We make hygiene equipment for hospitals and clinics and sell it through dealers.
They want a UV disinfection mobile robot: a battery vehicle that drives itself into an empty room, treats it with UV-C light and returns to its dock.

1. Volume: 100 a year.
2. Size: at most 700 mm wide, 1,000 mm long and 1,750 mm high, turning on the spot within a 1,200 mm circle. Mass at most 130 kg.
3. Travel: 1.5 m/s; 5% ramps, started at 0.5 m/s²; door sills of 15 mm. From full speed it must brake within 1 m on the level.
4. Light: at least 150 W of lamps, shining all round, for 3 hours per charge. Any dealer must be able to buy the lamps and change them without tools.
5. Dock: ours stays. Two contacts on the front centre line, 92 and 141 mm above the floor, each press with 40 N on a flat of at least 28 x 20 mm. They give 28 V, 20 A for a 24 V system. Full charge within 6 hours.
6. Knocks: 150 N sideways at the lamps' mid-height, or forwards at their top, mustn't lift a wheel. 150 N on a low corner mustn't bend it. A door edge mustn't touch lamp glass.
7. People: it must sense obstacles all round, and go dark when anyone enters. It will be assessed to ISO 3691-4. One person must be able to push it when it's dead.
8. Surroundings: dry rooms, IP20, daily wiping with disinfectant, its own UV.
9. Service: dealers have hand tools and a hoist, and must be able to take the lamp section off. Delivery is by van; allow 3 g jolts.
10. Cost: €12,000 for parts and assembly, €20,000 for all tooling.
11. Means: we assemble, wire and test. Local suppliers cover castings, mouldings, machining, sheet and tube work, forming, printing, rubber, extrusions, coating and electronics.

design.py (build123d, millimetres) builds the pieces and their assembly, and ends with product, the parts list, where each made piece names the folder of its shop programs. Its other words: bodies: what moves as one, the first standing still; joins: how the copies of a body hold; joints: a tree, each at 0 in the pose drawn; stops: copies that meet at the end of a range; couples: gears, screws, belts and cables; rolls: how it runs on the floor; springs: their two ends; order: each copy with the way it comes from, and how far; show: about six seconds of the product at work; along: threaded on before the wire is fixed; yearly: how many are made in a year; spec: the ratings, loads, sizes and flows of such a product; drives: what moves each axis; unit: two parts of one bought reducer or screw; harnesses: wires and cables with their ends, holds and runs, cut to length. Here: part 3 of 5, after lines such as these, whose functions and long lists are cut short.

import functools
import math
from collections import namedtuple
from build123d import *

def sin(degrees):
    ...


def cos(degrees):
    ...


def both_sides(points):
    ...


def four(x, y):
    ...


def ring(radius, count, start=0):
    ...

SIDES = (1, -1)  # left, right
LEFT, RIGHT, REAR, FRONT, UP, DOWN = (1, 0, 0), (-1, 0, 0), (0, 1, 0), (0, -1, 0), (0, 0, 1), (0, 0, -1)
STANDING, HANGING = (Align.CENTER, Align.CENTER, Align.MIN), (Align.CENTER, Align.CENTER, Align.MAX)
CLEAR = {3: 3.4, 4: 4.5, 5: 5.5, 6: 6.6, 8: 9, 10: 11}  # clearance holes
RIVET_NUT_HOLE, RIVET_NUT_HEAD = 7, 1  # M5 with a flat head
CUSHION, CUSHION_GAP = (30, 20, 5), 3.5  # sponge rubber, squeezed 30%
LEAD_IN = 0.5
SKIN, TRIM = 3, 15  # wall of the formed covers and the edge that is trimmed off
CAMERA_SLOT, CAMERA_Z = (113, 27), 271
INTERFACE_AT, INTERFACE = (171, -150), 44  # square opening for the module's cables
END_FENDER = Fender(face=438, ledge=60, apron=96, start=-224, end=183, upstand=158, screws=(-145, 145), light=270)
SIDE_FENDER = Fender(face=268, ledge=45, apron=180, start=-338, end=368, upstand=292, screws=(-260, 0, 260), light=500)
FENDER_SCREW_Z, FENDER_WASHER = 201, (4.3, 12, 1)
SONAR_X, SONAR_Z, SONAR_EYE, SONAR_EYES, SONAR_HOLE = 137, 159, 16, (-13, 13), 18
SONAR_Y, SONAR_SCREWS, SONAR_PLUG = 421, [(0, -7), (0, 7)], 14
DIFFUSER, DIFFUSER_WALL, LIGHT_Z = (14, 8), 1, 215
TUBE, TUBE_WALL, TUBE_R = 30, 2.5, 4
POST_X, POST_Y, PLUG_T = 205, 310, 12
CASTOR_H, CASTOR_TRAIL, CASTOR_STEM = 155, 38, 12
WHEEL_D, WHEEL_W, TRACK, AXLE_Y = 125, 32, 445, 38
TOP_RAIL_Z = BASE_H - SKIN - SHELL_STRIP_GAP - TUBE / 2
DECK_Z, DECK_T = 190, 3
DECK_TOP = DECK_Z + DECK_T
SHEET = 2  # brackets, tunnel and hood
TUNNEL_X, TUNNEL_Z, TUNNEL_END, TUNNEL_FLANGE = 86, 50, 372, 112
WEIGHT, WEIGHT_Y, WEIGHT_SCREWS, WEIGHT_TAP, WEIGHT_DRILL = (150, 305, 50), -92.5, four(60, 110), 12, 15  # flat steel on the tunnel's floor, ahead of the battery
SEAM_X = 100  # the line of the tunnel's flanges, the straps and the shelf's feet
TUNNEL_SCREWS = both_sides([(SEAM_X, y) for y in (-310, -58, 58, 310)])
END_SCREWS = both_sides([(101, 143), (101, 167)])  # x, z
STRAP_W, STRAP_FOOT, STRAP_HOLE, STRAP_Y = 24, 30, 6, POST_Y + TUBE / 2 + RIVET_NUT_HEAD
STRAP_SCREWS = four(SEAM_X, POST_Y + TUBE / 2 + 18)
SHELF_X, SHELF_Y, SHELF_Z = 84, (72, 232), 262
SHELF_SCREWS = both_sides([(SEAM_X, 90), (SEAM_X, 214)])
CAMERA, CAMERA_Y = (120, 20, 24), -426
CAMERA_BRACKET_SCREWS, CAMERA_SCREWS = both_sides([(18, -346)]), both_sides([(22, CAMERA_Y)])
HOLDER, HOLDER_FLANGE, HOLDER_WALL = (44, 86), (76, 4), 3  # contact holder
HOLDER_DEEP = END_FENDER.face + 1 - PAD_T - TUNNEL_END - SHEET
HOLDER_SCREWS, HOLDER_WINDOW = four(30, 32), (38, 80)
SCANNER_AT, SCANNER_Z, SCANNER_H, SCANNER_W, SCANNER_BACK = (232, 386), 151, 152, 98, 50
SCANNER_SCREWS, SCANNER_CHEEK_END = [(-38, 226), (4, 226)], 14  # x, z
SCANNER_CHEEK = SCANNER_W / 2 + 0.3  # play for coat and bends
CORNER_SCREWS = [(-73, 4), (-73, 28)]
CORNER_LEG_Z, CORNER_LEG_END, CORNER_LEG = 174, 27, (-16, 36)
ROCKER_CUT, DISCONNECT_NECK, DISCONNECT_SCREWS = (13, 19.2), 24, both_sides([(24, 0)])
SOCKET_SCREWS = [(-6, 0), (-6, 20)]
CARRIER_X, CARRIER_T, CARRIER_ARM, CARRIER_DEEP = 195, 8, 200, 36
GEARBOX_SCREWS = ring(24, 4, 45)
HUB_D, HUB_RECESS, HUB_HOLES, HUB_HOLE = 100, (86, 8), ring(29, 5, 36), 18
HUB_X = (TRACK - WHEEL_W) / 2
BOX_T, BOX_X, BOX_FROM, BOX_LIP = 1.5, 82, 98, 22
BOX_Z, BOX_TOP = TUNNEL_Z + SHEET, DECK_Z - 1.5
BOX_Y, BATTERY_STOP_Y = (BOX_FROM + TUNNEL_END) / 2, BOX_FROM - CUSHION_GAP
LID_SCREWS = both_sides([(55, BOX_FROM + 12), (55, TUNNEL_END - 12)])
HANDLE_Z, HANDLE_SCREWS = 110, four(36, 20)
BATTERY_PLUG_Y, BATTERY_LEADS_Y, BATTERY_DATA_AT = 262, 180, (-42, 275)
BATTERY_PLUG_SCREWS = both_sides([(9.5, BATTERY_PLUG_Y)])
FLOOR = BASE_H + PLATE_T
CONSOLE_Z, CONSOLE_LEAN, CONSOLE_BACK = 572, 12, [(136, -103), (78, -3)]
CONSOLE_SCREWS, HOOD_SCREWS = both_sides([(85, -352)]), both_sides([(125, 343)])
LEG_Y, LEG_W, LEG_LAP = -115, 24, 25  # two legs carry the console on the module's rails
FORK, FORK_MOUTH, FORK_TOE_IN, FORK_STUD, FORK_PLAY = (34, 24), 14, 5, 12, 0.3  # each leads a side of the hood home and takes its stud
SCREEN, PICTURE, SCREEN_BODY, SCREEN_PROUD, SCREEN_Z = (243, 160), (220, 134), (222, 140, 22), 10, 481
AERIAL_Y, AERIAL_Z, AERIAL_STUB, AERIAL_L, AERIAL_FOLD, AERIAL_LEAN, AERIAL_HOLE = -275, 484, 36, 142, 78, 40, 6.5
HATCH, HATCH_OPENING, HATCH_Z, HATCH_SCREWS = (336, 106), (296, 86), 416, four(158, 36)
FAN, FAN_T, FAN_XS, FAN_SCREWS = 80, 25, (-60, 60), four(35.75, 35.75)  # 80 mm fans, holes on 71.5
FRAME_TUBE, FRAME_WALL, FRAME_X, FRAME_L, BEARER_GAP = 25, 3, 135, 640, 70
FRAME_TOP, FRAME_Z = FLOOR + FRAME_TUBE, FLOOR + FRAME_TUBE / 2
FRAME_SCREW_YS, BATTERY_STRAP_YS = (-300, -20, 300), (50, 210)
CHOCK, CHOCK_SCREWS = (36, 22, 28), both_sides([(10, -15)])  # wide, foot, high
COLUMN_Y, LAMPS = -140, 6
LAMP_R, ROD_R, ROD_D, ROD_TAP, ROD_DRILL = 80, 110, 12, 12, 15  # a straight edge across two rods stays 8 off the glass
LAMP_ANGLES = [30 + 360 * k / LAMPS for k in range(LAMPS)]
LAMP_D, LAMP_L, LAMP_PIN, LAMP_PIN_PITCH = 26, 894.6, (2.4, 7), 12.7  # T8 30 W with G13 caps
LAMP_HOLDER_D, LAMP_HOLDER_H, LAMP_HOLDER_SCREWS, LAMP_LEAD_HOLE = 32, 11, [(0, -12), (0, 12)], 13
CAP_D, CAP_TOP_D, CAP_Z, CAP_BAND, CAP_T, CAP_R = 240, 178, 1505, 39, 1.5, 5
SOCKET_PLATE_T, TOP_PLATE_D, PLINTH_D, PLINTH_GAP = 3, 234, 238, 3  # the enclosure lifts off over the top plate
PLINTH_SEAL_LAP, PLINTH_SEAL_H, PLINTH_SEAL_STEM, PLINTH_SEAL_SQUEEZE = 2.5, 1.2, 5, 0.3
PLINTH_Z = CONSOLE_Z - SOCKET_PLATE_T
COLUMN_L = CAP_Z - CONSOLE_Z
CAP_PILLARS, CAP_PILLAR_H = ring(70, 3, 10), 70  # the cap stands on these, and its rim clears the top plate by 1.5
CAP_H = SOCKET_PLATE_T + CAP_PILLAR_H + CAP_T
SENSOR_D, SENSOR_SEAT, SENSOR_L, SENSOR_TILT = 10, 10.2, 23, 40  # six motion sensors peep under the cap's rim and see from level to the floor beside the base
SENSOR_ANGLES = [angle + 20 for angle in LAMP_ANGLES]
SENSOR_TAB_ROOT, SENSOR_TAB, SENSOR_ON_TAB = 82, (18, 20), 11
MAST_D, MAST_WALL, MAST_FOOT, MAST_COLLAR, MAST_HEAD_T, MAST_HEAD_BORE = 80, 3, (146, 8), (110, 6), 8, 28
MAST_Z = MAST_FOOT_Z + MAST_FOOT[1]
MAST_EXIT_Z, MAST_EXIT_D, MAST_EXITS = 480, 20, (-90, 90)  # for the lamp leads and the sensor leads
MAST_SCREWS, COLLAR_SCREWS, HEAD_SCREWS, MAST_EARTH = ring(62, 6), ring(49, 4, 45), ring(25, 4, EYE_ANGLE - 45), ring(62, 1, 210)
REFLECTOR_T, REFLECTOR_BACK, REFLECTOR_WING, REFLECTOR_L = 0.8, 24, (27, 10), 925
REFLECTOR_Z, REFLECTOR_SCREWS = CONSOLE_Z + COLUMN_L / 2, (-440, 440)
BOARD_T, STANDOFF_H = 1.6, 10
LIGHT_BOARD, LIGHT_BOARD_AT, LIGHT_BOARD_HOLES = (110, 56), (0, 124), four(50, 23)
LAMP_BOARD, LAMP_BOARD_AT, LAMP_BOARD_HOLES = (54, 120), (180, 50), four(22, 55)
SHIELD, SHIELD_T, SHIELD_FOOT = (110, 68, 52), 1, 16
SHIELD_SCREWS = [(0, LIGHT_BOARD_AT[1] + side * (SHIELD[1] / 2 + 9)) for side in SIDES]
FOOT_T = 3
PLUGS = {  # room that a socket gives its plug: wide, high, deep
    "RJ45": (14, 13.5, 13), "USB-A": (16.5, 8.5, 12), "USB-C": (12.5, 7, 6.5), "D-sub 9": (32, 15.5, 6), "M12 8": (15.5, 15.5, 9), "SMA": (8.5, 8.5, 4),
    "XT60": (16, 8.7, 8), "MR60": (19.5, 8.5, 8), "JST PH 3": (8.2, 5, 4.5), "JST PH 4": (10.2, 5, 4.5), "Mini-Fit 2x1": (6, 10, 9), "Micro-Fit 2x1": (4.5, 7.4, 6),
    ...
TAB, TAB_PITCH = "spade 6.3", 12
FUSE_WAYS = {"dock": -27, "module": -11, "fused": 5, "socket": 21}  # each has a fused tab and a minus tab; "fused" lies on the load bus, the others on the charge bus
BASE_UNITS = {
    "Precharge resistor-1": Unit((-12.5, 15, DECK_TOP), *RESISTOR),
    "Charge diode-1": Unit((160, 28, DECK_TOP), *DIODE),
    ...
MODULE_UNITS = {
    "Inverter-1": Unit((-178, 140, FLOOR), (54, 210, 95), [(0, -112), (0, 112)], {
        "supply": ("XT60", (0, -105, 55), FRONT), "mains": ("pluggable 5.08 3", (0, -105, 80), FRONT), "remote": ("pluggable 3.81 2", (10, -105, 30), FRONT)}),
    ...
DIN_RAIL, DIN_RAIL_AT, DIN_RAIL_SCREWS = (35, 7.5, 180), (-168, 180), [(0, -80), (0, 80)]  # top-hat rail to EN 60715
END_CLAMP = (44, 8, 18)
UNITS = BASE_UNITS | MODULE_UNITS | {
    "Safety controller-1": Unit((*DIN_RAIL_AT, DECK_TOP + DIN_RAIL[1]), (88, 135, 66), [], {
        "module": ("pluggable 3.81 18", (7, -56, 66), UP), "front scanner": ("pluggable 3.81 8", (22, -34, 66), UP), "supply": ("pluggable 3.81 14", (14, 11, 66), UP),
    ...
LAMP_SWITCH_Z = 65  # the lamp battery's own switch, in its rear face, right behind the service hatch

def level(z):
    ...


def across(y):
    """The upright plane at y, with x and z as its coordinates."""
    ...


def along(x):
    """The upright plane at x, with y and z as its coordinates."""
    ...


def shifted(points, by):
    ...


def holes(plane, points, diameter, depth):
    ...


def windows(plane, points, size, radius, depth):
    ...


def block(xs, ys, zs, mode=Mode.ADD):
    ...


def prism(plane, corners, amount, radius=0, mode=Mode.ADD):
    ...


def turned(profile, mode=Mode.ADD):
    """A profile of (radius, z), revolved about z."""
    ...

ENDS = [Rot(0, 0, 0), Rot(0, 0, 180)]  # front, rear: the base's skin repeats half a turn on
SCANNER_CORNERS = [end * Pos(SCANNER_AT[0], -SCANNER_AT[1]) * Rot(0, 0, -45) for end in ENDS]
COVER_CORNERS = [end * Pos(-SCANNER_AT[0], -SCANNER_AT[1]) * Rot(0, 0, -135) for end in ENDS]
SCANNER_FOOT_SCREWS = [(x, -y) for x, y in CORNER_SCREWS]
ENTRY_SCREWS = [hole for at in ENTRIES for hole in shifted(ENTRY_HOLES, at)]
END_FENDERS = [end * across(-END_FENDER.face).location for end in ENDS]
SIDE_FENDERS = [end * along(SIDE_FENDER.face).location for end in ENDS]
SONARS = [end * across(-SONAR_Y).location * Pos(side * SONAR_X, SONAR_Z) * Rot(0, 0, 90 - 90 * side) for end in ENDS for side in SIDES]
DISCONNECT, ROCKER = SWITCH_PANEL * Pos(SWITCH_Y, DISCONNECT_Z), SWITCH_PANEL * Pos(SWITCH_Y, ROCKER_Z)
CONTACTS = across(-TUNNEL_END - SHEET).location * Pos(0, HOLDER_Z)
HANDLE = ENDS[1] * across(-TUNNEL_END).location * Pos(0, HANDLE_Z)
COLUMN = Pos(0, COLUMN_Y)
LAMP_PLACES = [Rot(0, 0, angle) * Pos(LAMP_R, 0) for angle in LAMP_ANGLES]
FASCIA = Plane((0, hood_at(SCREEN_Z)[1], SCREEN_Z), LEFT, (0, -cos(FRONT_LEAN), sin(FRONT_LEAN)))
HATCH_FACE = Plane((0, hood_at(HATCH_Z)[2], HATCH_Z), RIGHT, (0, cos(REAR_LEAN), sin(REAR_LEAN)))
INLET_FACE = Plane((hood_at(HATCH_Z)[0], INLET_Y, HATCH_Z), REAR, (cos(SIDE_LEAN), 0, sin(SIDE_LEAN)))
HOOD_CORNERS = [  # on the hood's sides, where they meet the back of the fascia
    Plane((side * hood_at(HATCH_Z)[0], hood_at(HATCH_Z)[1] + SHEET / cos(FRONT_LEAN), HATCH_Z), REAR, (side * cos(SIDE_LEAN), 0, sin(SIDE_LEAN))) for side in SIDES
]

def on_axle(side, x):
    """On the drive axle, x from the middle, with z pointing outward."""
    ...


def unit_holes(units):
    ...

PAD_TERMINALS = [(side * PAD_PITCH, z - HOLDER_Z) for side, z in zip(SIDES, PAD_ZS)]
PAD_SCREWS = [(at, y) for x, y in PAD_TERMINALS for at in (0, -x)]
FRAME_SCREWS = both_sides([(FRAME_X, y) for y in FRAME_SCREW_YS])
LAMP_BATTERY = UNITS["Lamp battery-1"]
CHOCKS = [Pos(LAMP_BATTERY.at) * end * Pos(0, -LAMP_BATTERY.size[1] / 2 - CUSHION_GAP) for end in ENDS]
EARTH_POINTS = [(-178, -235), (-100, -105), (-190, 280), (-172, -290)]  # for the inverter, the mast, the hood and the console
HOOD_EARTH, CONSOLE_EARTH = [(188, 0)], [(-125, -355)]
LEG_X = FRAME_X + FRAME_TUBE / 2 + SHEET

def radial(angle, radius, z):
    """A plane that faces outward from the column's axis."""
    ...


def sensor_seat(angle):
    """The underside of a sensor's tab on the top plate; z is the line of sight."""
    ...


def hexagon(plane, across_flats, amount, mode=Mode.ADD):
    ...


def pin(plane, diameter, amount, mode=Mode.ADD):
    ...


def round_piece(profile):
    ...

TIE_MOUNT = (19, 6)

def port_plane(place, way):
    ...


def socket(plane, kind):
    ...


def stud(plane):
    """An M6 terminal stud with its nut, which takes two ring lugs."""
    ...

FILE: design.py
def casing(copy, corner=3):
    unit = UNITS[copy]
    with BuildSketch() as plan:
        RectangleRounded(*unit.size[:2], corner)
    extrude(plan.sketch, unit.size[2])
    if unit.holes:
        with BuildSketch() as foot:
            RectangleRounded(*(2 * max(abs(hole[k]) for hole in unit.holes) + 12 for k in (0, 1)), 3)
        extrude(foot.sketch, FOOT_T)
        holes(Plane.XY, unit.holes, CLEAR[4], FOOT_T)
    for kind, place, way in unit.ports.values():
        if kind in PLUGS:
            socket(port_plane(place, way), kind)
        elif kind != TAB:  # tabs are hidden in their receptacles
            stud(port_plane(place, UP))
    return unit.size


def make_unit(copy, corner=3):
    with BuildPart() as unit:
        casing(copy, corner)
    return unit.part


def make_finned_unit(copy, fins):
    with BuildPart() as unit:
        _, length, height = casing(copy)
        with Locations((0, 0, height)), GridLocations(8, 0, fins, 1):
            Box(4.5, length, 12, mode=Mode.SUBTRACT)
    return unit.part


def make_lamp_charger():
    with BuildPart() as charger:
        width, _, height = casing("Lamp charger-1")
        with Locations((0, -11, height)), GridLocations(0, 8, 1, 8):
            Box(width, 4.5, 24, mode=Mode.SUBTRACT)  # fins, in the air from the inlet hatch
    return charger.part


def make_converter():
    with BuildPart() as converter:
        height = casing("Converter-1")[2]
        with Locations((0, -12, height)), GridLocations(10, 10, 6, 8):
            Cylinder(2.5, 3, mode=Mode.SUBTRACT)
    return converter.part


def make_fuse_block():
    with BuildPart() as fuses:
        height = casing("Fuse block-1")[2]
        with Locations(*[(23, y, height) for y in FUSE_WAYS.values()]):
            Box(19, 5, 8, align=STANDING)
    return fuses.part


def make_lamp_battery():
    with BuildPart() as battery:
        rear, z = casing("Lamp battery-1", 6)[1] / 2, LAMP_SWITCH_Z
        block((-13, 13), (rear, rear + 2), (z - 18, z + 18))
        prism(along(-10), [(rear + 2, z - 14), (rear + 8, z - 14), (rear + 4, z), (rear + 3, z + 14), (rear + 2, z + 14)], 20)  # rocker
    return battery.part


def make_loudspeaker():
    with BuildPart() as speaker:
        pin(level(casing("Loudspeaker-1", 5)[2]), 40, -2, Mode.SUBTRACT)
    return speaker.part


def rail_hooks(length, grip):
    """Reach under both lips of the top-hat rail, whose top is z = 0."""
    rail = DIN_RAIL[0] / 2
    hook = [(rail, 0), (rail, -1), (rail - grip, -1), (rail, -4), (rail + 2.5 * grip, -4), (rail + 2.5 * grip, 0)]
    for side in SIDES:
        prism(across(length / 2), [(side * x, z) for x, z in hook], length)


def make_safety_controller():
    with BuildPart() as controller:
        width, length, height = casing("Safety controller-1", 1)
        with Locations((-width / 4, 0, height)), GridLocations(0, 22.5, 1, 5):
            Box(width / 2, 0.8, 4, mode=Mode.SUBTRACT)
        rail_hooks(length - 10, 0.6)
    return controller.part


def make_end_clamp():
    """The screw in its well draws both hooks tight on the rail."""
    with BuildPart() as clamp:
        Box(*END_CLAMP, align=STANDING)
        chamfer(clamp.edges().group_by(Axis.Z)[-1].filter_by(Axis.Y), 8)
        holes(level(END_CLAMP[2]), [(0, 0)], 5.5, 6)
        rail_hooks(END_CLAMP[1], 1.8)
    return clamp.part


def make_din_rail():
    width, height, length = DIN_RAIL
    half = [(13.5, 0), (13.5, height - 1), (width / 2, height - 1), (width / 2, height), (12.5, height), (12.5, 1)]
    with BuildPart() as rail:
        prism(across(length / 2), half + [(-x, z) for x, z in half[::-1]], length)
        holes(Plane.XY, DIN_RAIL_SCREWS, CLEAR[4], 1)
    return rail.part


BATTERY_PLUG, BATTERY_PLUG_SEAT = (39, 48, 18), 16  # the SB50 with the room that its mate takes


def make_battery_plug():
    with BuildPart() as plug:
        Box(*BATTERY_PLUG, align=STANDING)
        poles = both_sides([(9.5, BATTERY_PLUG[2] / 2)])
        windows(across(BATTERY_PLUG[1] / 2), poles, (17, 15), 2, 15)
        with Locations(across(BATTERY_PLUG[1] / 2 - 2)), Locations(*poles):
            Box(7, 2, 13, align=STANDING)  # the contacts
        with Locations(*[(x, 0, BATTERY_PLUG[2]) for x, _ in BATTERY_PLUG_SCREWS]):
            CounterBoreHole(CLEAR[3] / 2, 3.2, BATTERY_PLUG[2] - BATTERY_PLUG_SEAT)
    return plug.part


def make_battery_handle():
    with BuildPart() as handle:
        with BuildSketch():
            RectangleRounded(90, 56, 6)
        extrude(amount=2)
        block((-20, 20), (6, 16), (0, 10))
        with BuildLine(level(5.5)) as bail:
            FilletPolyline((15, 11), (28, 11), (28, -38), (-28, -38), (-28, 11), (-15, 11), radius=6)
        with BuildSketch(Plane(bail.line @ 0, z_dir=bail.line % 0)):
            Circle(3)
        sweep()
        holes(Plane.XY, HANDLE_SCREWS, CLEAR[4], 2)
    return handle.part


CHARGING_SOCKET = ((-14, CORNER_LEG_END), (-14, 34), (CORNER_LEG_Z - DECK_T - 17, CORNER_LEG_Z - DECK_T))


def make_charging_socket():
    xs, ys, zs = CHARGING_SOCKET
    with BuildPart() as charging:
        block(xs, ys, zs)
        windows(along(xs[1]), [(sum(ys) / 2 + 15 * k, sum(zs) / 2) for k in (-1, 0, 1)], (12, 12), 2, 15)
        holes(level(zs[0]), SOCKET_SCREWS, CLEAR[3], zs[1] - zs[0])
    return charging.part


SCANNER_BODY_Z, SCANNER_PORTS = 204, {"M12 8": (-SCANNER_BACK, -22, 284), "M8 4": (-SCANNER_BACK, -3, 284)}  # safety signals, range data
SCANNER_SEAM, SCANNER_SEAM_Z, SCANNER_SEAM_LEAN = 0.6, 285, 13  # round the wedge of its system plug
SCANNER_DISPLAY, SCANNER_DISPLAY_Z = (40, 28), 238


def make_scanner_body():
    half = SCANNER_W / 2
    with BuildPart() as body:
        with BuildSketch(level(SCANNER_BODY_Z)) as plan:
            Circle(half)
            Rectangle(SCANNER_BACK, SCANNER_W, align=(Align.MAX, Align.CENTER))
            fillet(plan.vertices().group_by(Axis.X)[0], 5)
        extrude(amount=SCANNER_Z + SCANNER_H - SCANNER_BODY_Z)
        fillet(body.edges().group_by(Axis.Z)[-1], 3)
        with BuildPart(mode=Mode.SUBTRACT):
            with Locations(Pos(0, 0, SCANNER_SEAM_Z) * Rot(0, -SCANNER_SEAM_LEAN, 0)):
                Box(2 * SCANNER_W, 2 * SCANNER_W, SCANNER_SEAM)
            with BuildSketch(along(0)), Locations((0, SCANNER_DISPLAY_Z)):
                RectangleRounded(*SCANNER_DISPLAY, 4)
            extrude(amount=SCANNER_W)
            with BuildSketch(level(SCANNER_BODY_Z)):
                add(plan.sketch_local)
                offset(amount=-SCANNER_SEAM)
            extrude(amount=SCANNER_H, mode=Mode.SUBTRACT)
        for side in SIDES:
            holes(across(side * half), SCANNER_SCREWS, 5, 9)
        for kind, place in SCANNER_PORTS.items():
            socket(port_plane(place, RIGHT), kind)
    return body.part


def make_scanner_window():
    return round_piece([(0, SCANNER_Z), (45, SCANNER_Z), (47, SCANNER_Z + 2), (47, SCANNER_Z + 18), (45, SCANNER_Z + 19), (36, SCANNER_BODY_Z - 3), (36, SCANNER_BODY_Z), (0, SCANNER_BODY_Z)])


SONAR_T, SONAR_BACK = 5.5, 5
SONAR_CAN = (10, 14, 3)  # the bright rim round each eye's mesh
SONAR_CAN_Z = END_FENDER.face - SONAR_Y + 0.5 - SONAR_CAN[2]


def make_sonar():
    with BuildPart() as sonar:
        Box(46, 20, SONAR_T, align=STANDING)
        block((SONAR_PLUG - 6.5, SONAR_PLUG + 6.5), (-3.5, 3.5), (-SONAR_BACK, 0))
        socket(port_plane((SONAR_PLUG, 0, -SONAR_BACK), DOWN), "JST PH 4")
        with Locations(*[(x, 0) for x in SONAR_EYES]):
            Cylinder(SONAR_EYE / 2, SONAR_CAN_Z, align=STANDING)
            Cylinder(SONAR_CAN[0] / 2, SONAR_CAN_Z + 2, align=STANDING)
        holes(Plane.XY, SONAR_SCREWS, CLEAR[3], SONAR_T)
    return sonar.part


CAMERA_PORT = (50, CAMERA[1] / 2, 0)


def make_camera():
    length, deep, high = CAMERA
    with BuildPart() as camera:
        with BuildSketch(Plane.XZ):
            RectangleRounded(length, high, 8)
        extrude(amount=deep / 2, both=True)
        holes(across(-deep / 2), [(x, 0) for x in (-35, -12, 15, 35)], 9, 1)
        holes(level(-high / 2), shifted(CAMERA_SCREWS, (0, -CAMERA_Y)), 3, 5)
        socket(port_plane(CAMERA_PORT, REAR), "USB-C")
    return camera.part


STRIP_SOCKET = (7, 10, 6)  # beyond the diffuser's end, so that the fender can be unplugged


def strip_port(length):
    return length / 2 + STRIP_SOCKET[0], 0, STRIP_SOCKET[2] / 2


def make_light_strip(length):
    long, wide, high = STRIP_SOCKET
    with BuildPart() as strip:
        block((-length / 2, length / 2 + 1), (-5, 5), (0, 1))
        with GridLocations(25, 0, length // 25, 1):
            Box(5, 5, 2.5, align=STANDING)
        block((length / 2 + 1, length / 2 + long), (-wide / 2, wide / 2), (0, high))
        socket(port_plane(strip_port(length), LEFT), "JST ZH 4")
    return strip.part


DISCONNECT_BACK, DISCONNECT_STUDS = -DECK_T - 26, [(6, 14), (6, -14)]
SPINDLE_END, KNOB_SEAT = 28, 31


def make_disconnect_body():
    with BuildPart() as body:
        turned([(0, DISCONNECT_BACK), (26, DISCONNECT_BACK), (26, -DECK_T - 10), (30, -DECK_T - 10), (30, -DECK_T), (DISCONNECT_NECK / 2, -DECK_T), (DISCONNECT_NECK / 2, 14), (0, 14)])
        holes(level(-DECK_T), DISCONNECT_SCREWS, 4, 8)
        turned([(0, -20.1), (16.1, -20.1), (16.1, -9.9), (5.05, -9.9), (5.05, 14), (0, 14)], Mode.SUBTRACT)
        for place in DISCONNECT_STUDS:
            stud(port_plane((*place, DISCONNECT_BACK), DOWN))
    return body.part


def make_disconnect_spindle():
    with BuildPart() as spindle:
        turned([(0, -20), (16, -20), (16, -10), (5, -10), (5, 14), (0, 14)])
        hexagon(Plane.XY, 8, SPINDLE_END)
        holes(level(SPINDLE_END), [(0, 0)], 4, 8)
    return spindle.part


def make_disconnect_knob():
    with BuildPart() as knob:
        neck = DISCONNECT_NECK / 2 + 0.05
        turned([(neck, 5), (17, 5), (22, 12), (22, 32), (18, 37), (0, 37), (0, 14.1), (neck, 14.1)])
        holes(level(37), ring(26, 6), 14, 22)
        hexagon(Plane.XY, 8, SPINDLE_END, Mode.SUBTRACT)
        with BuildSketch(level(37)):  # the sunk face plate and the heads of its two screws
            Circle(15)
            with GridLocations(20, 0, 2, 1):
                Circle(2.2, mode=Mode.SUBTRACT)
        extrude(amount=-0.8, mode=Mode.SUBTRACT)
        with Locations((0, 0, 37)):
            CounterBoreHole(CLEAR[4] / 2, 4.5, 37 - KNOB_SEAT)
    return knob.part


ROCKER_BACK = -14


def make_rocker_switch():
    with BuildPart() as switch:
        Box(15, 21, 2, align=STANDING)
        prism(along(-5.5), [(-8, 2), (8, 2), (8, 6), (0, 4), (-8, 3.5)], 11)
        Box(ROCKER_CUT[0] - 0.4, ROCKER_CUT[1] - 0.4, -ROCKER_BACK, align=HANGING)
        for side in SIDES:
            y = side * (ROCKER_CUT[1] / 2 - 0.2)
            prism(along(-3), [(y, -DECK_T), (y + side * 0.7, -DECK_T), (y, -DECK_T - 7)], 6)
    return switch.part


# Panel devices: the panel's face is z = 0

DEVICE_BACK, BUTTON_BACK, BARREL, CATCH = -45, -30, 22, 0.4
BARREL_TAIL = [(0, -24), (BARREL / 2 - 1, -24), (BARREL / 2, -19), (BARREL / 2 - CATCH, -19), (BARREL / 2, -16)]  # the contact block clips on here
BARREL_LUG = (2.8, 1.6, 1.8)


def keyed_body(bezel):
    """Its lug stands in the panel's key recess, so that it cannot turn."""
    width, height, depth = BARREL_LUG
    with BuildPart() as body:
        turned([*BARREL_TAIL, (BARREL / 2, 0), *bezel])
        block((-width / 2, width / 2), (BARREL / 2 - 1, BARREL / 2 + height), (-depth, 0))
    return body.part


def make_stop_body():
    return keyed_body([(15, 0), (15, 9), (13, 12), (8.05, 12), (8.05, -3), (0, -3)])


def make_stop_head():
    with BuildPart() as head:
        turned([(0, 2), (8, 2), (8, 18), (13, 20), (16, 25), (16, 36), (0, 36)])
        fillet(head.edges().sort_by(Axis.Z)[-1], 5)
    return head.part


def make_contact_block():
    with BuildPart() as contacts:
        block((-14, 14), (-16, 16), (DEVICE_BACK, -16))
        turned([*BARREL_TAIL, (0, -16)], Mode.SUBTRACT)
    return contacts.part


def make_key_switch_body():
    return keyed_body([(15, 0), (15, 6), (13, 9), (9.55, 9), (9.55, -10), (0, -10)])


def make_key_switch_lock():
    with BuildPart() as lock:
        pin(level(-9.9), 19, 21)
        block((-1, 1), (-5, 5), (0, 12), Mode.SUBTRACT)
    return lock.part


def make_button_body():
    return round_piece([(0, BUTTON_BACK), (10, BUTTON_BACK), (10, -16), (BARREL / 2, -16), (BARREL / 2, 0), (14.5, 0), (14.5, 4), (12, 7), (8.55, 7), (8.55, -3), (0, -3)])


def make_button_cap():
    return round_piece([(0, 0), (8.5, 0), (8.5, 7), (7, 8), (0, 8)])


SCREEN_PORTS = {"net": ("RJ45", (85, 10)), "power": ("pluggable 5.08 6", (-70, 20))}


def make_screen_housing():
    wide, high, deep = SCREEN_BODY
    with BuildPart() as housing:
        with BuildSketch():
            RectangleRounded(*SCREEN, 6)
        extrude(amount=SCREEN_PROUD)
        fillet(housing.edges().group_by(Axis.Z)[-1], 2)
        windows(level(SCREEN_PROUD), [(0, 0)], PICTURE, 1, 2)
        with BuildSketch():
            RectangleRounded(wide, high, 3)
        extrude(amount=-deep)
        for x, side in four(70, 1):  # spring clips
            y = side * high / 2
            prism(along(x - 8), [(y, -SHEET), (y + side * 0.9, -SHEET), (y, -SHEET - 10)], 16)
        for kind, place in SCREEN_PORTS.values():
            socket(port_plane((*place, -deep), DOWN), kind)
    return housing.part


def make_screen_glass():
    with BuildPart() as glass:
        with BuildSketch(level(SCREEN_PROUD - 2)):
            RectangleRounded(*PICTURE, 1)
        extrude(amount=1.5)
    return glass.part


SMA_THREAD, SMA_TAIL = 6.35, 12  # 1/4-36


def make_aerial():
    with BuildPart() as aerial:
        turned([(0, -SMA_TAIL), (SMA_THREAD / 2, -SMA_TAIL), (SMA_THREAD / 2, 0), (6.5, 0), (6.5, AERIAL_STUB), (0, AERIAL_STUB)])
        with Locations(Pos(0, 0, AERIAL_STUB) * Rot(90, 0, 0)):
            Cylinder(8, 15)
        with Locations(Pos(0, 0, AERIAL_STUB) * Rot(0, AERIAL_FOLD, 0)):
            Cone(7, 4, AERIAL_L, align=STANDING)
        fillet(aerial.edges().sort_by(Axis.X)[-1], 3)
    return aerial.part


FAN_HUB, FAN_HOLE = 36, 4.3


def make_fan_frame():
    with BuildPart() as frame:
        with BuildSketch():
            RectangleRounded(FAN, FAN, 4)
            Circle(FAN / 2 - 1.5, mode=Mode.SUBTRACT)
        extrude(amount=FAN_T)
        Cylinder(FAN_HUB / 2, 3, align=STANDING)
        Cylinder(4, 15, align=STANDING)
        with PolarLocations(0, 2, 45, 180):
            Box(FAN, 4, 3, align=STANDING)
        holes(Plane.XY, FAN_SCREWS, FAN_HOLE, FAN_T)
    return frame.part

def make_fan_rotor():
    with BuildPart() as rotor:
        pin(level(3.2), FAN_HUB, FAN_T - 4)
        with Locations((0, 0, FAN_T / 2 + 1.5)), PolarLocations(25, 7):
            Box(21, 20, 1.2, rotation=(50, 0, 0))
        pin(Plane.XY, 8.1, 15.2, Mode.SUBTRACT)
    return rotor.part


UPPER_HOLDER_H = COLUMN_L - LAMP_L - LAMP_HOLDER_H  # sprung


def make_lamp_holder(height):
    """G13: the pins slide in along x and lock with a quarter turn."""
    groove, deep = LAMP_PIN[0] + 0.1, LAMP_PIN[1] + 0.5
    with BuildPart() as holder:
        Cylinder(LAMP_HOLDER_D / 2, height, align=STANDING)
        chamfer(holder.edges().sort_by(Axis.Z)[-1], 1)
        with BuildSketch(level(height)):
            Circle((LAMP_PIN_PITCH + groove) / 2)
            Circle((LAMP_PIN_PITCH - groove) / 2, mode=Mode.SUBTRACT)
            with Locations((-LAMP_PIN_PITCH / 2, 0)):
                Rectangle(LAMP_HOLDER_D, groove + 0.3, align=(Align.MIN, Align.CENTER))
            with Locations(*four(1.6, (LAMP_PIN_PITCH + groove) / 2 + 0.3)):
                Circle(1, mode=Mode.SUBTRACT)  # the contact springs' detents
        extrude(amount=-deep, mode=Mode.SUBTRACT)
        holes(Plane.XY, LAMP_HOLDER_SCREWS, 3, 6.5)
    return holder.part


LAMP_CAP_L = 16


def make_lamp_glass():
    radius, end = LAMP_D / 2, LAMP_L - LAMP_CAP_L
    return round_piece([(0, LAMP_CAP_L), (radius - 1, LAMP_CAP_L), (radius, LAMP_CAP_L + 4), (radius, end - 4), (radius - 1, end), (0, end)])


def make_lamp_cap():
    with BuildPart() as cap:
        Cylinder(LAMP_D / 2 - 0.5, LAMP_CAP_L, align=STANDING)
        with GridLocations(0, LAMP_PIN_PITCH, 1, 2):
            Cylinder(LAMP_PIN[0] / 2, LAMP_PIN[1], align=HANGING)
    return cap.part


SENSOR_BACK = -SOCKET_PLATE_T - 12


def make_motion_sensor():
    with BuildPart() as sensor:
        pin(level(SENSOR_BACK), SENSOR_D, SENSOR_L + SENSOR_D / 2 - SENSOR_BACK)
        fillet(sensor.edges().sort_by(Axis.Z)[-1], 4)  # lens
        pin(level(SENSOR_BACK), SENSOR_TAB[0], -SENSOR_BACK - SOCKET_PLATE_T)
        socket(port_plane((0, 0, SENSOR_BACK), DOWN), "JST PH 6")
    return sensor.part


def make_plinth_seal():
    """A T-section strip, pressed into the gap round the plinth plate; its head laps plate and console."""
    inner, outer = PLINTH_D / 2, PLINTH_D / 2 + PLINTH_GAP
    half = [(-LEAD_IN, -PLINTH_SEAL_STEM), (PLINTH_SEAL_SQUEEZE, -SOCKET_PLATE_T), (PLINTH_SEAL_SQUEEZE, 0), (PLINTH_SEAL_LAP, 0), (PLINTH_SEAL_LAP, 0.4), (0, PLINTH_SEAL_H)]
    return round_piece([(outer + r, z) for r, z in half] + [(inner - r, z) for r, z in half[::-1]])


# Cable tie mounts: the copy that each is stuck on, and its plane, with x along the cable

RAIL_UNDERSIDE, RAIL_INSIDE, CROSS_LANE_Y = TOP_RAIL_Z - TUBE / 2, POST_X - TUBE / 2, -38


def by_mast(angle, radius, z):
    return radius * cos(angle), COLUMN_Y + radius * sin(angle), z


def mounts(name, copy, places, way, normal):
    return {f"{name} {n}" if len(places) > 1 else name: (copy, Plane(place, way, normal)) for n, place in enumerate(places, 1)}


LOOM_YS = (-265, -125, 15, 150, 265)
TIE_MOUNTS = {
    **mounts("left", "Long rail-3", [(POST_X, y, RAIL_UNDERSIDE) for y in LOOM_YS], REAR, DOWN),
    **mounts("right", "Long rail-4", [(-POST_X, y, RAIL_UNDERSIDE) for y in LOOM_YS], REAR, DOWN),
    **mounts("cross", "Cross rail-2", [(side * 70, POST_Y, RAIL_UNDERSIDE) for side in SIDES], LEFT, DOWN),
    **mounts("shelf", "Shelf-1", [(side * 70, LIGHT_BOARD_AT[1], SHELF_Z) for side in SIDES], LEFT, UP),
    **mounts("brake", "Shelf-1", [(side * 69, SHELF_Y[0] + 11, SHELF_Z) for side in SIDES], LEFT, UP),
    **{f"post {n}": (f"Post-{n}", Plane((x, y, 235), UP, (-x, 0, 0))) for n, (x, y) in enumerate(four(RAIL_INSIDE, POST_Y), 1)},
    **mounts("strap", "Strap-4", [(SEAM_X, STRAP_Y + SHEET, 262)], LEFT, REAR),
    **mounts("tunnel", "Battery tunnel-1", [(TUNNEL_X - SHEET, y, 140) for y in (-290, -155, -20)], REAR, RIGHT),
    **mounts("net", "Deck-1", [(x, -170, DECK_TOP) for x in (50, -90)], LEFT, UP),
    **mounts("net side", "Deck-1", [(-178, y, DECK_TOP) for y in (-85, 10)], REAR, UP),
    **mounts("scanner", "Cross rail-1", [(x, -POST_Y, RAIL_UNDERSIDE) for x in (30, -75)], LEFT, DOWN),
    **mounts("scanner side", "Long rail-4", [(-RAIL_INSIDE, y, TOP_RAIL_Z) for y in (-210, -80, 50)], REAR, LEFT),
    **mounts("stop rail", "Long rail-3", [(RAIL_INSIDE, -80, TOP_RAIL_Z)], REAR, RIGHT),
    **mounts("riser", "Long rail-3", [(RAIL_INSIDE, INTERFACE_AT[1] - side * 11, TOP_RAIL_Z) for side in SIDES], UP, RIGHT),
    **mounts("lane", "Adapter plate-1", [(side * 70, CROSS_LANE_Y, FLOOR) for side in SIDES], LEFT, UP),
    **mounts("contactors", "Module rail-2", [(-FRAME_X, CROSS_LANE_Y, FRAME_TOP)], LEFT, UP),
    **mounts("fascia", "Console-1", [FASCIA.from_local_coords((x, -92, -SHEET)) for x in (-112, 0, 112)], LEFT, -FASCIA.z_dir),
    **mounts("hatch", "Service hatch-1", [HATCH_FACE.from_local_coords((-124, -10))], HATCH_FACE.y_dir, -HATCH_FACE.z_dir),
    **mounts("frame", "Module rail-1", [(FRAME_X, y, FRAME_TOP) for y in (-200, -60, 170, 255)], REAR, UP),
    **mounts("ballasts", "Module rail-1", [(FRAME_X, -245, FRAME_TOP)], REAR, UP),
    **mounts("charge", "Mast foot-1", [by_mast(-30, 58, MAST_Z)], (-cos(60), sin(60), 0), UP),
    **mounts("mains", "Module rail-2", [(-FRAME_X, y, FRAME_TOP) for y in (-110, -170)], REAR, UP),
    **mounts("foot", "Mast foot-1", [by_mast(angle, 60, MAST_Z) for angle in MAST_EXITS], LEFT, UP),
    **mounts("plinth", "Plinth plate-1", [by_mast(angle, 70, PLINTH_Z) for angle in (0, 180)], REAR, DOWN),
    **{f"top {n}": ("Top plate-1", Plane(by_mast(a, 50, CAP_Z + SOCKET_PLATE_T), (cos(a), sin(a), 0), UP)) for n, a in enumerate(LAMP_ANGLES, 1)},
}


# Fasteners, by what they hold: the piece, and the place of each copy


def on(place, points, z=0):
    """Places at points of a plane, z above it."""
    origin = place.location if isinstance(place, Plane) else place
    return [origin * Pos(*point, z) for point in points]


def under(place, points, z=0):
    return [at * Rot(180, 0, 0) for at in on(place, points, z)]


TOP_PLATE, PLINTH = COLUMN * Pos(0, 0, CAP_Z), COLUMN * Pos(0, 0, PLINTH_Z)
REFLECTORS = [COLUMN * radial(angle, MAST_D / 2, REFLECTOR_Z).location for angle in LAMP_ANGLES]
SENSORS = [TOP_PLATE * sensor_seat(angle) for angle in SENSOR_ANGLES]
LOWER_HOLDERS = [COLUMN * lamp * Pos(0, 0, CONSOLE_Z) for lamp in LAMP_PLACES]
UPPER_HOLDERS = [TOP_PLATE * lamp * Rot(180, 0, 0) for lamp in LAMP_PLACES]
END_LIGHTS = [at * Pos(0, LIGHT_Z, -END_FENDER.ledge) * Rot(0, 0, 180) for at in END_FENDERS]
SIDE_LIGHTS = [at * Pos(0, LIGHT_Z, -SIDE_FENDER.ledge) for at in SIDE_FENDERS]
LIGHT_BOARD_PLACE, LAMP_BOARD_PLACE = Pos(*LIGHT_BOARD_AT, SHELF_Z + STANDOFF_H), Pos(*LAMP_BOARD_AT, FLOOR + STANDOFF_H)
CASTORS = [Pos(*post, CASTOR_H) * Rot(0, 0, 90) for post in four(POST_X, POST_Y)]
END_NAMES, SIDE_NAMES = ("front", "rear"), ("left", "right")
CASTOR_NAMES = [f"{end} {side}" for side in SIDE_NAMES for end in END_NAMES]

DECK_UNIT_SCREWS = unit_holes(BASE_UNITS) + ENTRY_SCREWS
SPEAKER_SCREWS = shifted(UNITS["Loudspeaker-1"].holes, UNITS["Loudspeaker-1"].at)
FENDER_SCREWS = [at for fender, places in ((END_FENDER, END_FENDERS), (SIDE_FENDER, SIDE_FENDERS)) for place in places
                 for at in on(place, [(x, FENDER_SCREW_Z) for x in fender.screws], -fender.ledge)]
STRAP_HEADS = [on(end * across(-POST_Y - TUBE / 2).location, both_sides([(SEAM_X, TOP_RAIL_Z)])) for end in ENDS]
BATTERY_STRAP_FEET = [on(Plane.XY, [(side * FRAME_X, y) for y in BATTERY_STRAP_YS], FRAME_TOP) for side in SIDES]
OVER_RIVET_NUT, LUG_T = Pos(0, 0, RIVET_NUT_HEAD + SHEET), 1
CUSHIONS = [  # the copy that each is stuck on, and its place
    *[("Battery stop-1", at) for at in under(across(BATTERY_STOP_Y), both_sides([(40, BOX_Z + 17)]))],
    *[("Lamp battery-1", at) for chock in CHOCKS for at in on(chock * across(CUSHION_GAP).location, [(0, 17)])],
    *[("Lamp battery-1", at) for at in on(Plane.XY, both_sides([(90, y) for y in BATTERY_STRAP_YS]), FLOOR + LAMP_BATTERY.size[2])],
]

# Screws, castor stems and buffer studs are locked with a pre-applied patch, unless they have a lock nut; lugs lie on toothed washers
FASTENERS = {
    "deck top nuts": ("Clinch nut M5", on(Plane.XY, TUNNEL_SCREWS, DECK_TOP)),
    "deck bracket nuts": ("Clinch nut M5", under(Plane.XY, STRAP_SCREWS + SHELF_SCREWS + CAMERA_BRACKET_SCREWS, DECK_Z)),
    "deck unit nuts": ("Clinch nut M4", under(Plane.XY, DECK_UNIT_SCREWS + shifted(DIN_RAIL_SCREWS, DIN_RAIL_AT), DECK_Z)),
    "fender nuts": ("Clinch nut M4", [at * Pos(0, 0, -SKIN - DECK_T) * Rot(180, 0, 0) for at in FENDER_SCREWS]),
    "tunnel": ("Button screw M5x8", under(Plane.XY, TUNNEL_SCREWS, DECK_Z - SHEET)),
    "weight": ("Button screw M5x12", under(Plane.XY, shifted(WEIGHT_SCREWS, (0, WEIGHT_Y)), TUNNEL_Z)),
    "tunnel nuts": ("Clinch nut M5", [at for end in ENDS for at in under(end * across(SHEET - TUNNEL_END).location, END_SCREWS)]),
    "end plates": ("Button screw M5x8", [at for end in ENDS for at in on(end * across(-TUNNEL_END).location, END_SCREWS, SHEET)]),
    "strap feet": ("Button screw M5x8", on(Plane.XY, STRAP_SCREWS, DECK_TOP + SHEET)),
    "strap heads": ("Button screw M5x16", [at * OVER_RIVET_NUT for places in STRAP_HEADS for at in places]),
    "base units": ("Button screw M4x10", on(Plane.XY, DECK_UNIT_SCREWS, DECK_TOP + FOOT_T)),
    "top-hat rail": ("Button screw M4x8", on(Pos(*DIN_RAIL_AT), DIN_RAIL_SCREWS, DECK_TOP + 1)),
    "shelf": ("Button screw M5x8", on(Plane.XY, SHELF_SCREWS, DECK_TOP + SHEET)),
    "shelf nuts": ("Clinch nut M4", under(Plane.XY, SPEAKER_SCREWS + SHIELD_SCREWS, SHELF_Z - SHEET)),
    "standoff nuts": ("Clinch nut M3", under(LIGHT_BOARD_PLACE, LIGHT_BOARD_HOLES, -STANDOFF_H - SHEET)),
    "loudspeaker": ("Button screw M4x8", on(Plane.XY, SPEAKER_SCREWS, SHELF_Z + FOOT_T)),
    "light board standoffs": ("Standoff", on(LIGHT_BOARD_PLACE, LIGHT_BOARD_HOLES, -STANDOFF_H)),
    "light board": ("Button screw M3x6", on(LIGHT_BOARD_PLACE, LIGHT_BOARD_HOLES, BOARD_T)),
    "shield": ("Button screw M4x6", on(Plane.XY, SHIELD_SCREWS, SHELF_Z + SHIELD_T)),
    "camera": ("Button screw M3x6", under(Plane.XY, CAMERA_SCREWS, CAMERA_Z - CAMERA[2] / 2 - SHEET)),
    "camera bracket": ("Button screw M5x8", on(Plane.XY, CAMERA_BRACKET_SCREWS, DECK_TOP + SHEET)),
    "sonars": ("Button screw M3x10", [at for sonar in SONARS for at in on(sonar, SONAR_SCREWS, SONAR_T)]),
    "pads": ("Button screw M4x8", under(CONTACTS, PAD_SCREWS, HOLDER_DEEP - HOLDER_WALL)),
    "pad terminals": ("Button screw M4x6", under(CONTACTS, PAD_TERMINALS, HOLDER_DEEP - LUG_T)),
    "contact holder": ("Button screw M4x10", on(CONTACTS, HOLDER_SCREWS, HOLDER_FLANGE[1])),
    "contact holder nuts": ("Clinch nut M4", under(CONTACTS, HOLDER_SCREWS, -SHEET)),
    "lid nuts": ("Clinch nut M4", under(Plane.XY, LID_SCREWS, BOX_TOP - 2 * BOX_T)),
    "handle nuts": ("Clinch nut M4", under(HANDLE, HANDLE_SCREWS, -BOX_T)),
    "battery lid": ("Button screw M4x6", on(Plane.XY, LID_SCREWS, BOX_TOP)),
    "handle": ("Button screw M4x6", on(HANDLE, HANDLE_SCREWS, 2)),
    "battery plug": ("Cap screw M3x20", on(Plane.XY, BATTERY_PLUG_SCREWS, BOX_TOP + BATTERY_PLUG_SEAT)),
    "battery plug nuts": ("Clinch nut M3", under(Plane.XY, BATTERY_PLUG_SCREWS, BOX_TOP - BOX_T)),
    "charging socket": ("Cap screw M3x20", under(COVER_CORNERS[1], SOCKET_SCREWS, CHARGING_SOCKET[2][0])),
    "front corner": ("Button screw M5x10", on(COVER_CORNERS[0], CORNER_SCREWS, DECK_TOP)),
    "rear corner": ("Button screw M5x12", on(COVER_CORNERS[1], CORNER_SCREWS, DECK_TOP + DECK_T)),
    "disconnect": ("Button screw M4x8", on(DISCONNECT, DISCONNECT_SCREWS)),
    "disconnect knob": ("Button screw M4x8", [DISCONNECT * Pos(0, 0, KNOB_SEAT)]),
    "fender washers": ("Fender washer", FENDER_SCREWS),
    "fenders": ("Button screw M4x10", [at * Pos(0, 0, FENDER_WASHER[2]) for at in FENDER_SCREWS]),
    "adapter plate": ("Cap screw M10x20", on(Plane.XY, four(POST_X, POST_Y), FLOOR)),  # open from above once the hood is off
    "module frame": ("Button screw M5x8", on(Plane.XY, FRAME_SCREWS, FLOOR + FRAME_WALL)),
    "module units": ("Button screw M4x8", on(Plane.XY, unit_holes(MODULE_UNITS), FLOOR + FOOT_T)),
    "earth": ("Button screw M4x6", on(Plane.XY, EARTH_POINTS, FLOOR + LUG_T)),
    "mast earth": ("Button screw M4x8", on(COLUMN, MAST_EARTH, MAST_Z + LUG_T)),
    "earth stud": ("Earth stud", under(HATCH_FACE, HOOD_EARTH)),
    "earth nut": ("Lock nut M4", under(HATCH_FACE, HOOD_EARTH, -SHEET - LUG_T)),
    "console earth stud": ("Earth stud", on(Plane.XY, CONSOLE_EARTH, FLOOR)),
    "console earth nut": ("Lock nut M4", on(Plane.XY, CONSOLE_EARTH, FLOOR + SHEET + LUG_T)),
    "lamp board standoffs": ("Standoff", on(LAMP_BOARD_PLACE, LAMP_BOARD_HOLES, -STANDOFF_H)),
    "lamp board": ("Button screw M3x6", on(LAMP_BOARD_PLACE, LAMP_BOARD_HOLES, BOARD_T)),
    "chocks": ("Button screw M4x8", [at for chock in CHOCKS for at in on(chock, CHOCK_SCREWS, DECK_T)]),
    "battery straps": ("Button screw M5x16", [at * OVER_RIVET_NUT for places in BATTERY_STRAP_FEET for at in places]),
    "mast": ("Cap screw M8x16", on(COLUMN, MAST_SCREWS, MAST_Z)),
    "lower holders": ("Button screw M3x8", [at for holder in LOWER_HOLDERS for at in under(holder, LAMP_HOLDER_SCREWS, -SOCKET_PLATE_T)]),
    "upper holders": ("Button screw M3x8", [at for holder in UPPER_HOLDERS for at in under(holder, LAMP_HOLDER_SCREWS, -SOCKET_PLATE_T)]),
    "plinth": ("Button screw M4x10", on(PLINTH, COLLAR_SCREWS, SOCKET_PLATE_T)),
    "reflectors": ("Button screw M3x4", [at for reflector in REFLECTORS for at in on(reflector, [(0, y) for y in REFLECTOR_SCREWS], REFLECTOR_T)]),
    "rod feet": ("Button screw M5x12", under(PLINTH, ring(ROD_R, LAMPS))),
    "rod heads": ("Button screw M5x12", on(TOP_PLATE, ring(ROD_R, LAMPS), SOCKET_PLATE_T)),
    "top plate": ("Button screw M5x10", on(TOP_PLATE, HEAD_SCREWS, SOCKET_PLATE_T)),
    "cap pillars": ("Button screw M4x10", under(TOP_PLATE, CAP_PILLARS)),
    "cap": ("Button screw M4x8", on(TOP_PLATE, CAP_PILLARS, CAP_H)),
    "console": ("Button screw M4x6", on(Plane.XY, CONSOLE_SCREWS, FLOOR + SHEET)),  # reached through the screen's opening
    "console legs": ("Button screw M4x8", [Plane((side * LEG_X, LEG_Y, FRAME_Z), z_dir=(side, 0, 0)).location for side in SIDES]),
    "hood": ("Button screw M4x6", on(Plane.XY, HOOD_SCREWS, FLOOR + SHEET)),  # reached through the rear hatch
    "hood studs": ("Hood stud", [at for corner in HOOD_CORNERS for at in under(corner, [(FORK_STUD, 0)])]),
    "hatch nuts": ("Clinch nut M4", under(HATCH_FACE, HATCH_SCREWS, -SHEET) + under(INLET_FACE, HATCH_SCREWS, -SHEET)),
    "hatch": ("Button screw M4x8", on(HATCH_FACE, HATCH_SCREWS, SHEET)),
    "inlet hatch": ("Button screw M4x8", on(INLET_FACE, HATCH_SCREWS, SHEET)),  # behind it are the screen's clips and the plugs to the base
    "fans": ("Button screw M4x35", [at for x in FAN_XS for at in on(HATCH_FACE, shifted(FAN_SCREWS, (x, 0)), SHEET)]),
    "fan nuts": ("Lock nut M4", [at for x in FAN_XS for at in under(HATCH_FACE, shifted(FAN_SCREWS, (x, 0)), -FAN_T)]),
}
for n, (name, scanner, cover) in enumerate(zip(END_NAMES, SCANNER_CORNERS, COVER_CORNERS)):
    cheeks = [on(scanner * across(0).location, SCANNER_SCREWS, SCANNER_CHEEK + SHEET), under(scanner * across(0).location, SCANNER_SCREWS, -SCANNER_CHEEK - SHEET)]
    FASTENERS[f"{name} scanner"] = ("Button screw M5x10", cheeks[0] + cheeks[1])
    FASTENERS[f"{name} scanner foot"] = ("Button screw M5x12", on(scanner, SCANNER_FOOT_SCREWS, DECK_TOP + SHEET))
    FASTENERS[f"{name} guard nuts"] = ("Clinch nut M5", under(scanner, SCANNER_FOOT_SCREWS, DECK_Z - DECK_T))
    FASTENERS[f"{name} corner nuts"] = ("Clinch nut M5", under(cover, CORNER_SCREWS, DECK_Z - DECK_T))
    FASTENERS[f"{name} sonar nuts"] = ("Clinch nut M3", [at for sonar in SONARS[2 * n:2 * n + 2] for at in under(sonar, SONAR_SCREWS, -SHEET)])
    FASTENERS[f"{name} rail nuts"] = ("Rivet nut", STRAP_HEADS[n])
    FASTENERS[f"{SIDE_NAMES[n]} rail nuts"] = ("Rivet nut", BATTERY_STRAP_FEET[n])
HUB_FLOOR, END_WASHER = HUB_X + WHEEL_W - HUB_RECESS[1], (6.4, 25, 1.5)
for name, side in zip(SIDE_NAMES, SIDES):
    FASTENERS[f"{name} gearbox"] = ("Cap screw M5x55", on(on_axle(side, CARRIER_X + CARRIER_T / 2), GEARBOX_SCREWS))
    FASTENERS[f"{name} wheel"] = ("Button screw M6x16", [on_axle(side, HUB_FLOOR + END_WASHER[2])])


def all_of(piece, shape):
    return [at * shape for name, places in FASTENERS.values() if name == piece for at in places]


def fasteners(purpose):
    """The names of the copies that serve one purpose."""
    piece, places = FASTENERS[purpose]
    earlier = list(FASTENERS.values())[: list(FASTENERS).index(purpose)]
    first = 1 + sum(len(others) for name, others in earlier if name == piece)
    return [f"{piece}-{first + k}" for k in range(len(places))]


def each(places, shape):
    return [at * shape for at in places]


def units(piece, shape):
    return [Pos(unit.at) * shape for copy, unit in UNITS.items() if copy.rpartition("-")[0] == piece]


# Wiring
#
# Rails
#   24 V 25 A: base battery (40 A fuse) > SB50 > disconnect > 30 A breaker > the fuse block's load bus
#   28 V 20 A, charge bus, dead unless a charger feeds it: pads > Charge diode-1 > 30 A fuse, or shrouded socket > 30 A fuse. Both batteries are full in 4.6 h
#     from it: Charge diode-2 > the battery's side of the disconnect, so that no charger feeds the loads past the disconnect or the breaker
#     and, 12 A: 20 A fuse > lamp charger > 10 A into the lamp battery
#   24 V 21 A, drives: load bus > Contactor-1 > Contactor-2 > motor controller
#   24 V 4.7 A on a low battery, controls: load bus > 7.5 A fuse > rocker switch > converter > computer, access point, light board, motor controller's logic, safety controller (and through it scanners and brakes)
#   25.6 V 10 A, lamps: lamp battery (15 A rocker breaker) > XT90 > Contactor-3 > Contactor-4 > inverter > 230 V 0.9 A > three ballasts > six tubes
#   precharge: 22 ohm lie across the second contactor of each pair, so the first closes on 1.2 A and the second, half a second later, on full capacitors
#   earth: inverter, mast, hood and console each have a lead to the adapter plate; socket plates, cap and hatches are bonded through bare screw seats
#   25.6 V 1 A, module controls: the lamp battery's 3 A tap > lamp board's 2 A fuse > key switch > screen, fans, motion sensors, coils of Contactor-3 and -4
#   5 V: a regulator on each board, also for sonars and loudspeaker; the computer feeds the camera and the inertial sensor
# Drivers and inputs
#   each motor: a channel of the motor controller, by its motor cable; its Hall sensors, first encoder and thermistor: the same channel, by its feedback cable
#   each brake, the switch of its hand release, and the second encoder: safety controller, by the brake cable
#   scanners: safety controller, which picks their fields by the wheels' speed, by the scanner cables; their range data: computer, by RS-422 leads with USB plugs
#   camera: computer, by USB. Inertial sensor, battery data and light board (RS-232): computer, by the base loom
#   sonars, light strips, loudspeaker: light board, by the base loom. Key switch, start button, fans, screen (RS-232), inverter's enable, the ballasts' contacts: lamp board
#   the lamp battery's charge counter (RS-232): screen, by the module loom. It starts no run that the charge won't finish, and ends one on a dark tube or on the remote stop, by radio
#   stop button and motion sensors (two channels each), reset button and the mirror contacts of all four contactors: safety controller
#   each channel has its own test pulse, and its two ends never lie on neighbouring pins; a cross fault, or one channel opening alone, locks the lamps out
#   the charging plug ties the socket's pilot pole to minus: safety controller, by the base loom, which then keeps the torque off and the brakes on
#   on a stop it calls the quick stop, which brakes into the battery; within 1 s it takes the torque off and drops brakes and drive contactors, until reset is pressed
#   a stop or a motion opens its two relay contacts at once, each of which feeds one lamp contactor's coil; it closes them again only if both contactors have dropped

LIGHT_BOARD_PLUGS = {  # the net of each pin
    "J1": "+24V GND TXD RXD GND", "J2": "VS LED_R LED_G LED_B " * 2, "J3": "VS LED_R LED_G LED_B " * 2,
    "J4": "+5V TRIG1 ECHO1 GND +5V TRIG2 ECHO2 GND", "J5": "+5V TRIG3 ECHO3 GND +5V TRIG4 ECHO4 GND", "J6": "+5V AUDIO GND",
}
CLEAR_OUT, CLEAR_IN = "CLEAR_A_OUT CLEAR_B_OUT", "CLEAR_A_IN CLEAR_B_IN"  # the two loops through the motion sensors
LAMP_BOARD_PLUGS = {
    "J1": "+24V GND ENABLE1 COIL1 ENABLE2 COIL2 ENABLE2 REMOTE", "J2": "VF KEYED START GND VS START_LED", "J3": "VS GND TXD RXD",
    "J4": f"VS {CLEAR_OUT} ENABLE1 {CLEAR_IN} ENABLE2", "J5": "VS FANS VS FANS", "J6": f"VS GND {CLEAR_OUT} {CLEAR_IN} GND", "J7": "LIT GND",
}
HEAVY, MEDIUM, CONTROL_FEED, CONTROL, SIGNAL, LAMP_WIRE = "6 mm2 flex", "2.5 mm2 flex", "AWG18", "AWG20", "AWG24", "AWG20 PTFE 600 V"
COLOURS = {"+24V": "red", "DOCK": "red", "CHARGE": "red", "VS": "red", "+5V": "orange", "GND": "black", "LED_R": "brown", "LED_G": "green", "LED_B": "blue", "L": "brown", "N": "blue", "PE": "green-yellow", "PACK_RX": "yellow"}


def xyz(vector):
    return [round(value, 4) for value in vector]


def end_on(copy, kind, place, at=(0, 0, 0), out=UP, row=None, **words):
    """A wire's end on a copy, given in that copy's own frame."""
    turn = Location((0, 0, 0), place.orientation)
    row = row or port_plane(at, out).x_dir
    return {"on": copy, "by": kind, "at": xyz((place * Pos(at)).position), "out": xyz((turn * Pos(out)).position), "row": xyz((turn * Pos(row)).position), **words}


def port(copy, name, out=None, **words):
    unit = UNITS[copy]
    kind, at, way = unit.ports[name]
    return end_on(copy, kind, Pos(unit.at), at, out or way, UP if kind.startswith("ring") else None, **words)


def second_lug(copy, name, out):
    """A ring lug on top of another."""
    kind, at, _ = UNITS[copy].ports[name]
    return end_on(copy, kind, Pos(UNITS[copy].at) * Pos(0, 0, LUG_T), at, out, UP)


def mount_copy(name):
    return f"Tie mount-{list(TIE_MOUNTS).index(name) + 1}"


def ties(radius, *names):
    """Holds on tie mounts, for a bundle of that radius."""
    return {name: {"tie": mount_copy(name), "at": xyz(mount.origin + mount.z_dir * (TIE_MOUNT[1] + radius)), "along": xyz(mount.x_dir)}
            for name, (_, mount) in TIE_MOUNTS.items() if {name, name.rstrip(" 123456")} & set(names)}


def wires(nets, start, finish, size, amps=0.05):
    """A wire for each net, on pins that count up from those named."""
    (a, first), (b, second) = (end.split(".") for end in (start, finish))
    nets = nets.split() if isinstance(nets, str) else nets
    return [[net, f"{a}.{int(first) + k}", f"{b}.{int(second) + k}", f"{size} {COLOURS.get(net, ('white', 'yellow', 'grey', 'violet')[k % 4])}", amps] for k, net in enumerate(nets)]


def from_board(plugs, start, count, finish, amps=0.05, size=SIGNAL):
    plug, first = start.split(".")
    return wires(plugs[plug].split()[int(first) - 1:][:count], start, finish, size, amps)


def mirror_loop(start, first, second, finish):
    """Through the mirror contacts of two contactors."""
    return wires("MIRROR_OUT", start, f"{first}.3", SIGNAL) + wires("MIRROR", f"{first}.4", f"{second}.3", SIGNAL) + wires("MIRROR_IN", f"{second}.4", finish, SIGNAL)


def covered(cover, *via):
    return {"via": list(via), "cover": cover}


def harness(name, after, ends, runs, holds=None, **content):
    return {"name": name, "after": after, "ends": ends, "holds": holds or {}, "runs": runs, **content}


def jumper(name, net, a, b, amps, *way, size=HEAVY, after="Top-hat rail-1"):
    return harness(name, after, {"a": a, "b": b}, [["a", *way, "b"]], wires=[[net, "a.1", "b.1", f"{size} {COLOURS.get(net, 'red')}", amps]])


def cable(name, after, kind, d, a, b, *way, holds=None, nets=""):
    colours = "brown blue white green yellow grey pink violet red black grey-pink red-blue white-green brown-green white-yellow yellow-brown white-grey".split()
    cores = {"cores": [[net, str(n), str(n), colour, 0.4] for n, (net, colour) in enumerate(zip(nets.split(), colours), 1)]} if nets else {}
    return harness(name, after, {"a": a, "b": b}, [["a", *way, "b"]], holds, cables=[{"kind": kind, "d": d, "from": "a", "to": "b", **cores}])


def through_deck(hole):
    return [[*hole, DECK_Z - 12], [*hole, DECK_TOP + 12]]


def disconnect_stud(n, out=LEFT, lugs_under=0):
    return end_on("Disconnect body-1", "ring M6", DISCONNECT, (*DISCONNECT_STUDS[n], DISCONNECT_BACK - lugs_under * LUG_T), out, DOWN)


def pad_screw(n, out):
    return end_on(f"Charging pad-{n + 1}", "ring M4", CONTACTS, (*PAD_TERMINALS[n], HOLDER_DEEP), out, DOWN)


def earth_screw(n, out):
    return end_on("Adapter plate-1", "ring M4", Pos(*EARTH_POINTS[n], FLOOR), out=out, row=UP)


def scanner_plug(n, kind="M12 8"):
    return end_on(f"Scanner body-{n}", kind, SCANNER_CORNERS[n - 1], SCANNER_PORTS[kind], RIGHT)


SCANNER_NETS = "+24V GND OSSD1 OSSD2 FIELD_A1 FIELD_A2 FIELD_B1 FIELD_B2"
HARNESSES = [
    harness("Battery leads", "Battery plug-1", {
        "pack": end_on("Battery pack-1", "lead", Pos(0, BATTERY_LEADS_Y, BOX_Z + BOX_T + UNITS["Battery pack-1"].size[2]), pitch=6),
        # Crimped contacts, pushed into the housing after the leads are through the grommet
        "plug": end_on("Battery plug-1", "ferrule", Pos(0, BATTERY_PLUG_Y, BOX_TOP), (0, -BATTERY_PLUG[1] / 2, BATTERY_PLUG[2] / 2), FRONT, pitch=16),
    }, [["pack", 82, "plug"]], wires=wires("+24V GND", "pack.1", "plug.1", HEAVY, 25)),
    harness("Battery cable", "@Battery retainer-1", {
        "plug": end_on("Battery plug-1", "SB50", Pos(0, BATTERY_PLUG_Y, BOX_TOP), (0, BATTERY_PLUG[1] / 2, BATTERY_PLUG[2] / 2), REAR),
        "switch": disconnect_stud(0), "minus": port("Fuse block-1", "minus"),
    }, [["plug", 170, [5, 352, 230], "strap", 95, "switch"], ["strap", 200, [130, 315, 262], [130, 220, 245], "minus"]],
        ties(4.8, "strap"),
        wires=wires("+24V", "plug.1", "switch.1", HEAVY, 25) + wires("GND", "plug.2", "minus.1", HEAVY, 25)),
    jumper("Breaker feed", "SWITCHED", disconnect_stud(1), port("Breaker-1", "in"), 25, 170, [150, 365, 245], [160, 320, 235], [135, 275, 222]),
    jumper("Fuse block feed", "PROTECTED", port("Breaker-1", "out"), port("Fuse block-1", "plus"), 25, 44),
    jumper("Contactor feed", "PROTECTED", port("Fuse block-1", "drive plus"), port("Contactor-1", "in"), 21, 160, [98, 90, 235], [88, 30, 245]),
    jumper("Contactor link", "LINK", port("Contactor-1", "out"), port("Contactor-2", "in"), 21, 31),
    jumper("Drive feed", "DRIVE", port("Contactor-2", "out"), port("Motor controller-1", "plus"), 21, 115, [-100, -22, 234]),
    jumper("Drive precharge feed", "LINK", second_lug("Contactor-2", "in", REAR), port("Precharge resistor-1", "rear"), 1.2, 55, size=MEDIUM),
    jumper("Drive precharge lead", "DRIVE", second_lug("Contactor-2", "out", FRONT), port("Precharge resistor-1", "front"), 1.2, 75, size=MEDIUM),
    jumper("Drive return", "GND", port("Fuse block-1", "drive minus"), port("Motor controller-1", "minus"), 21, 170, [105, 60, 215], [85, 0, 215]),
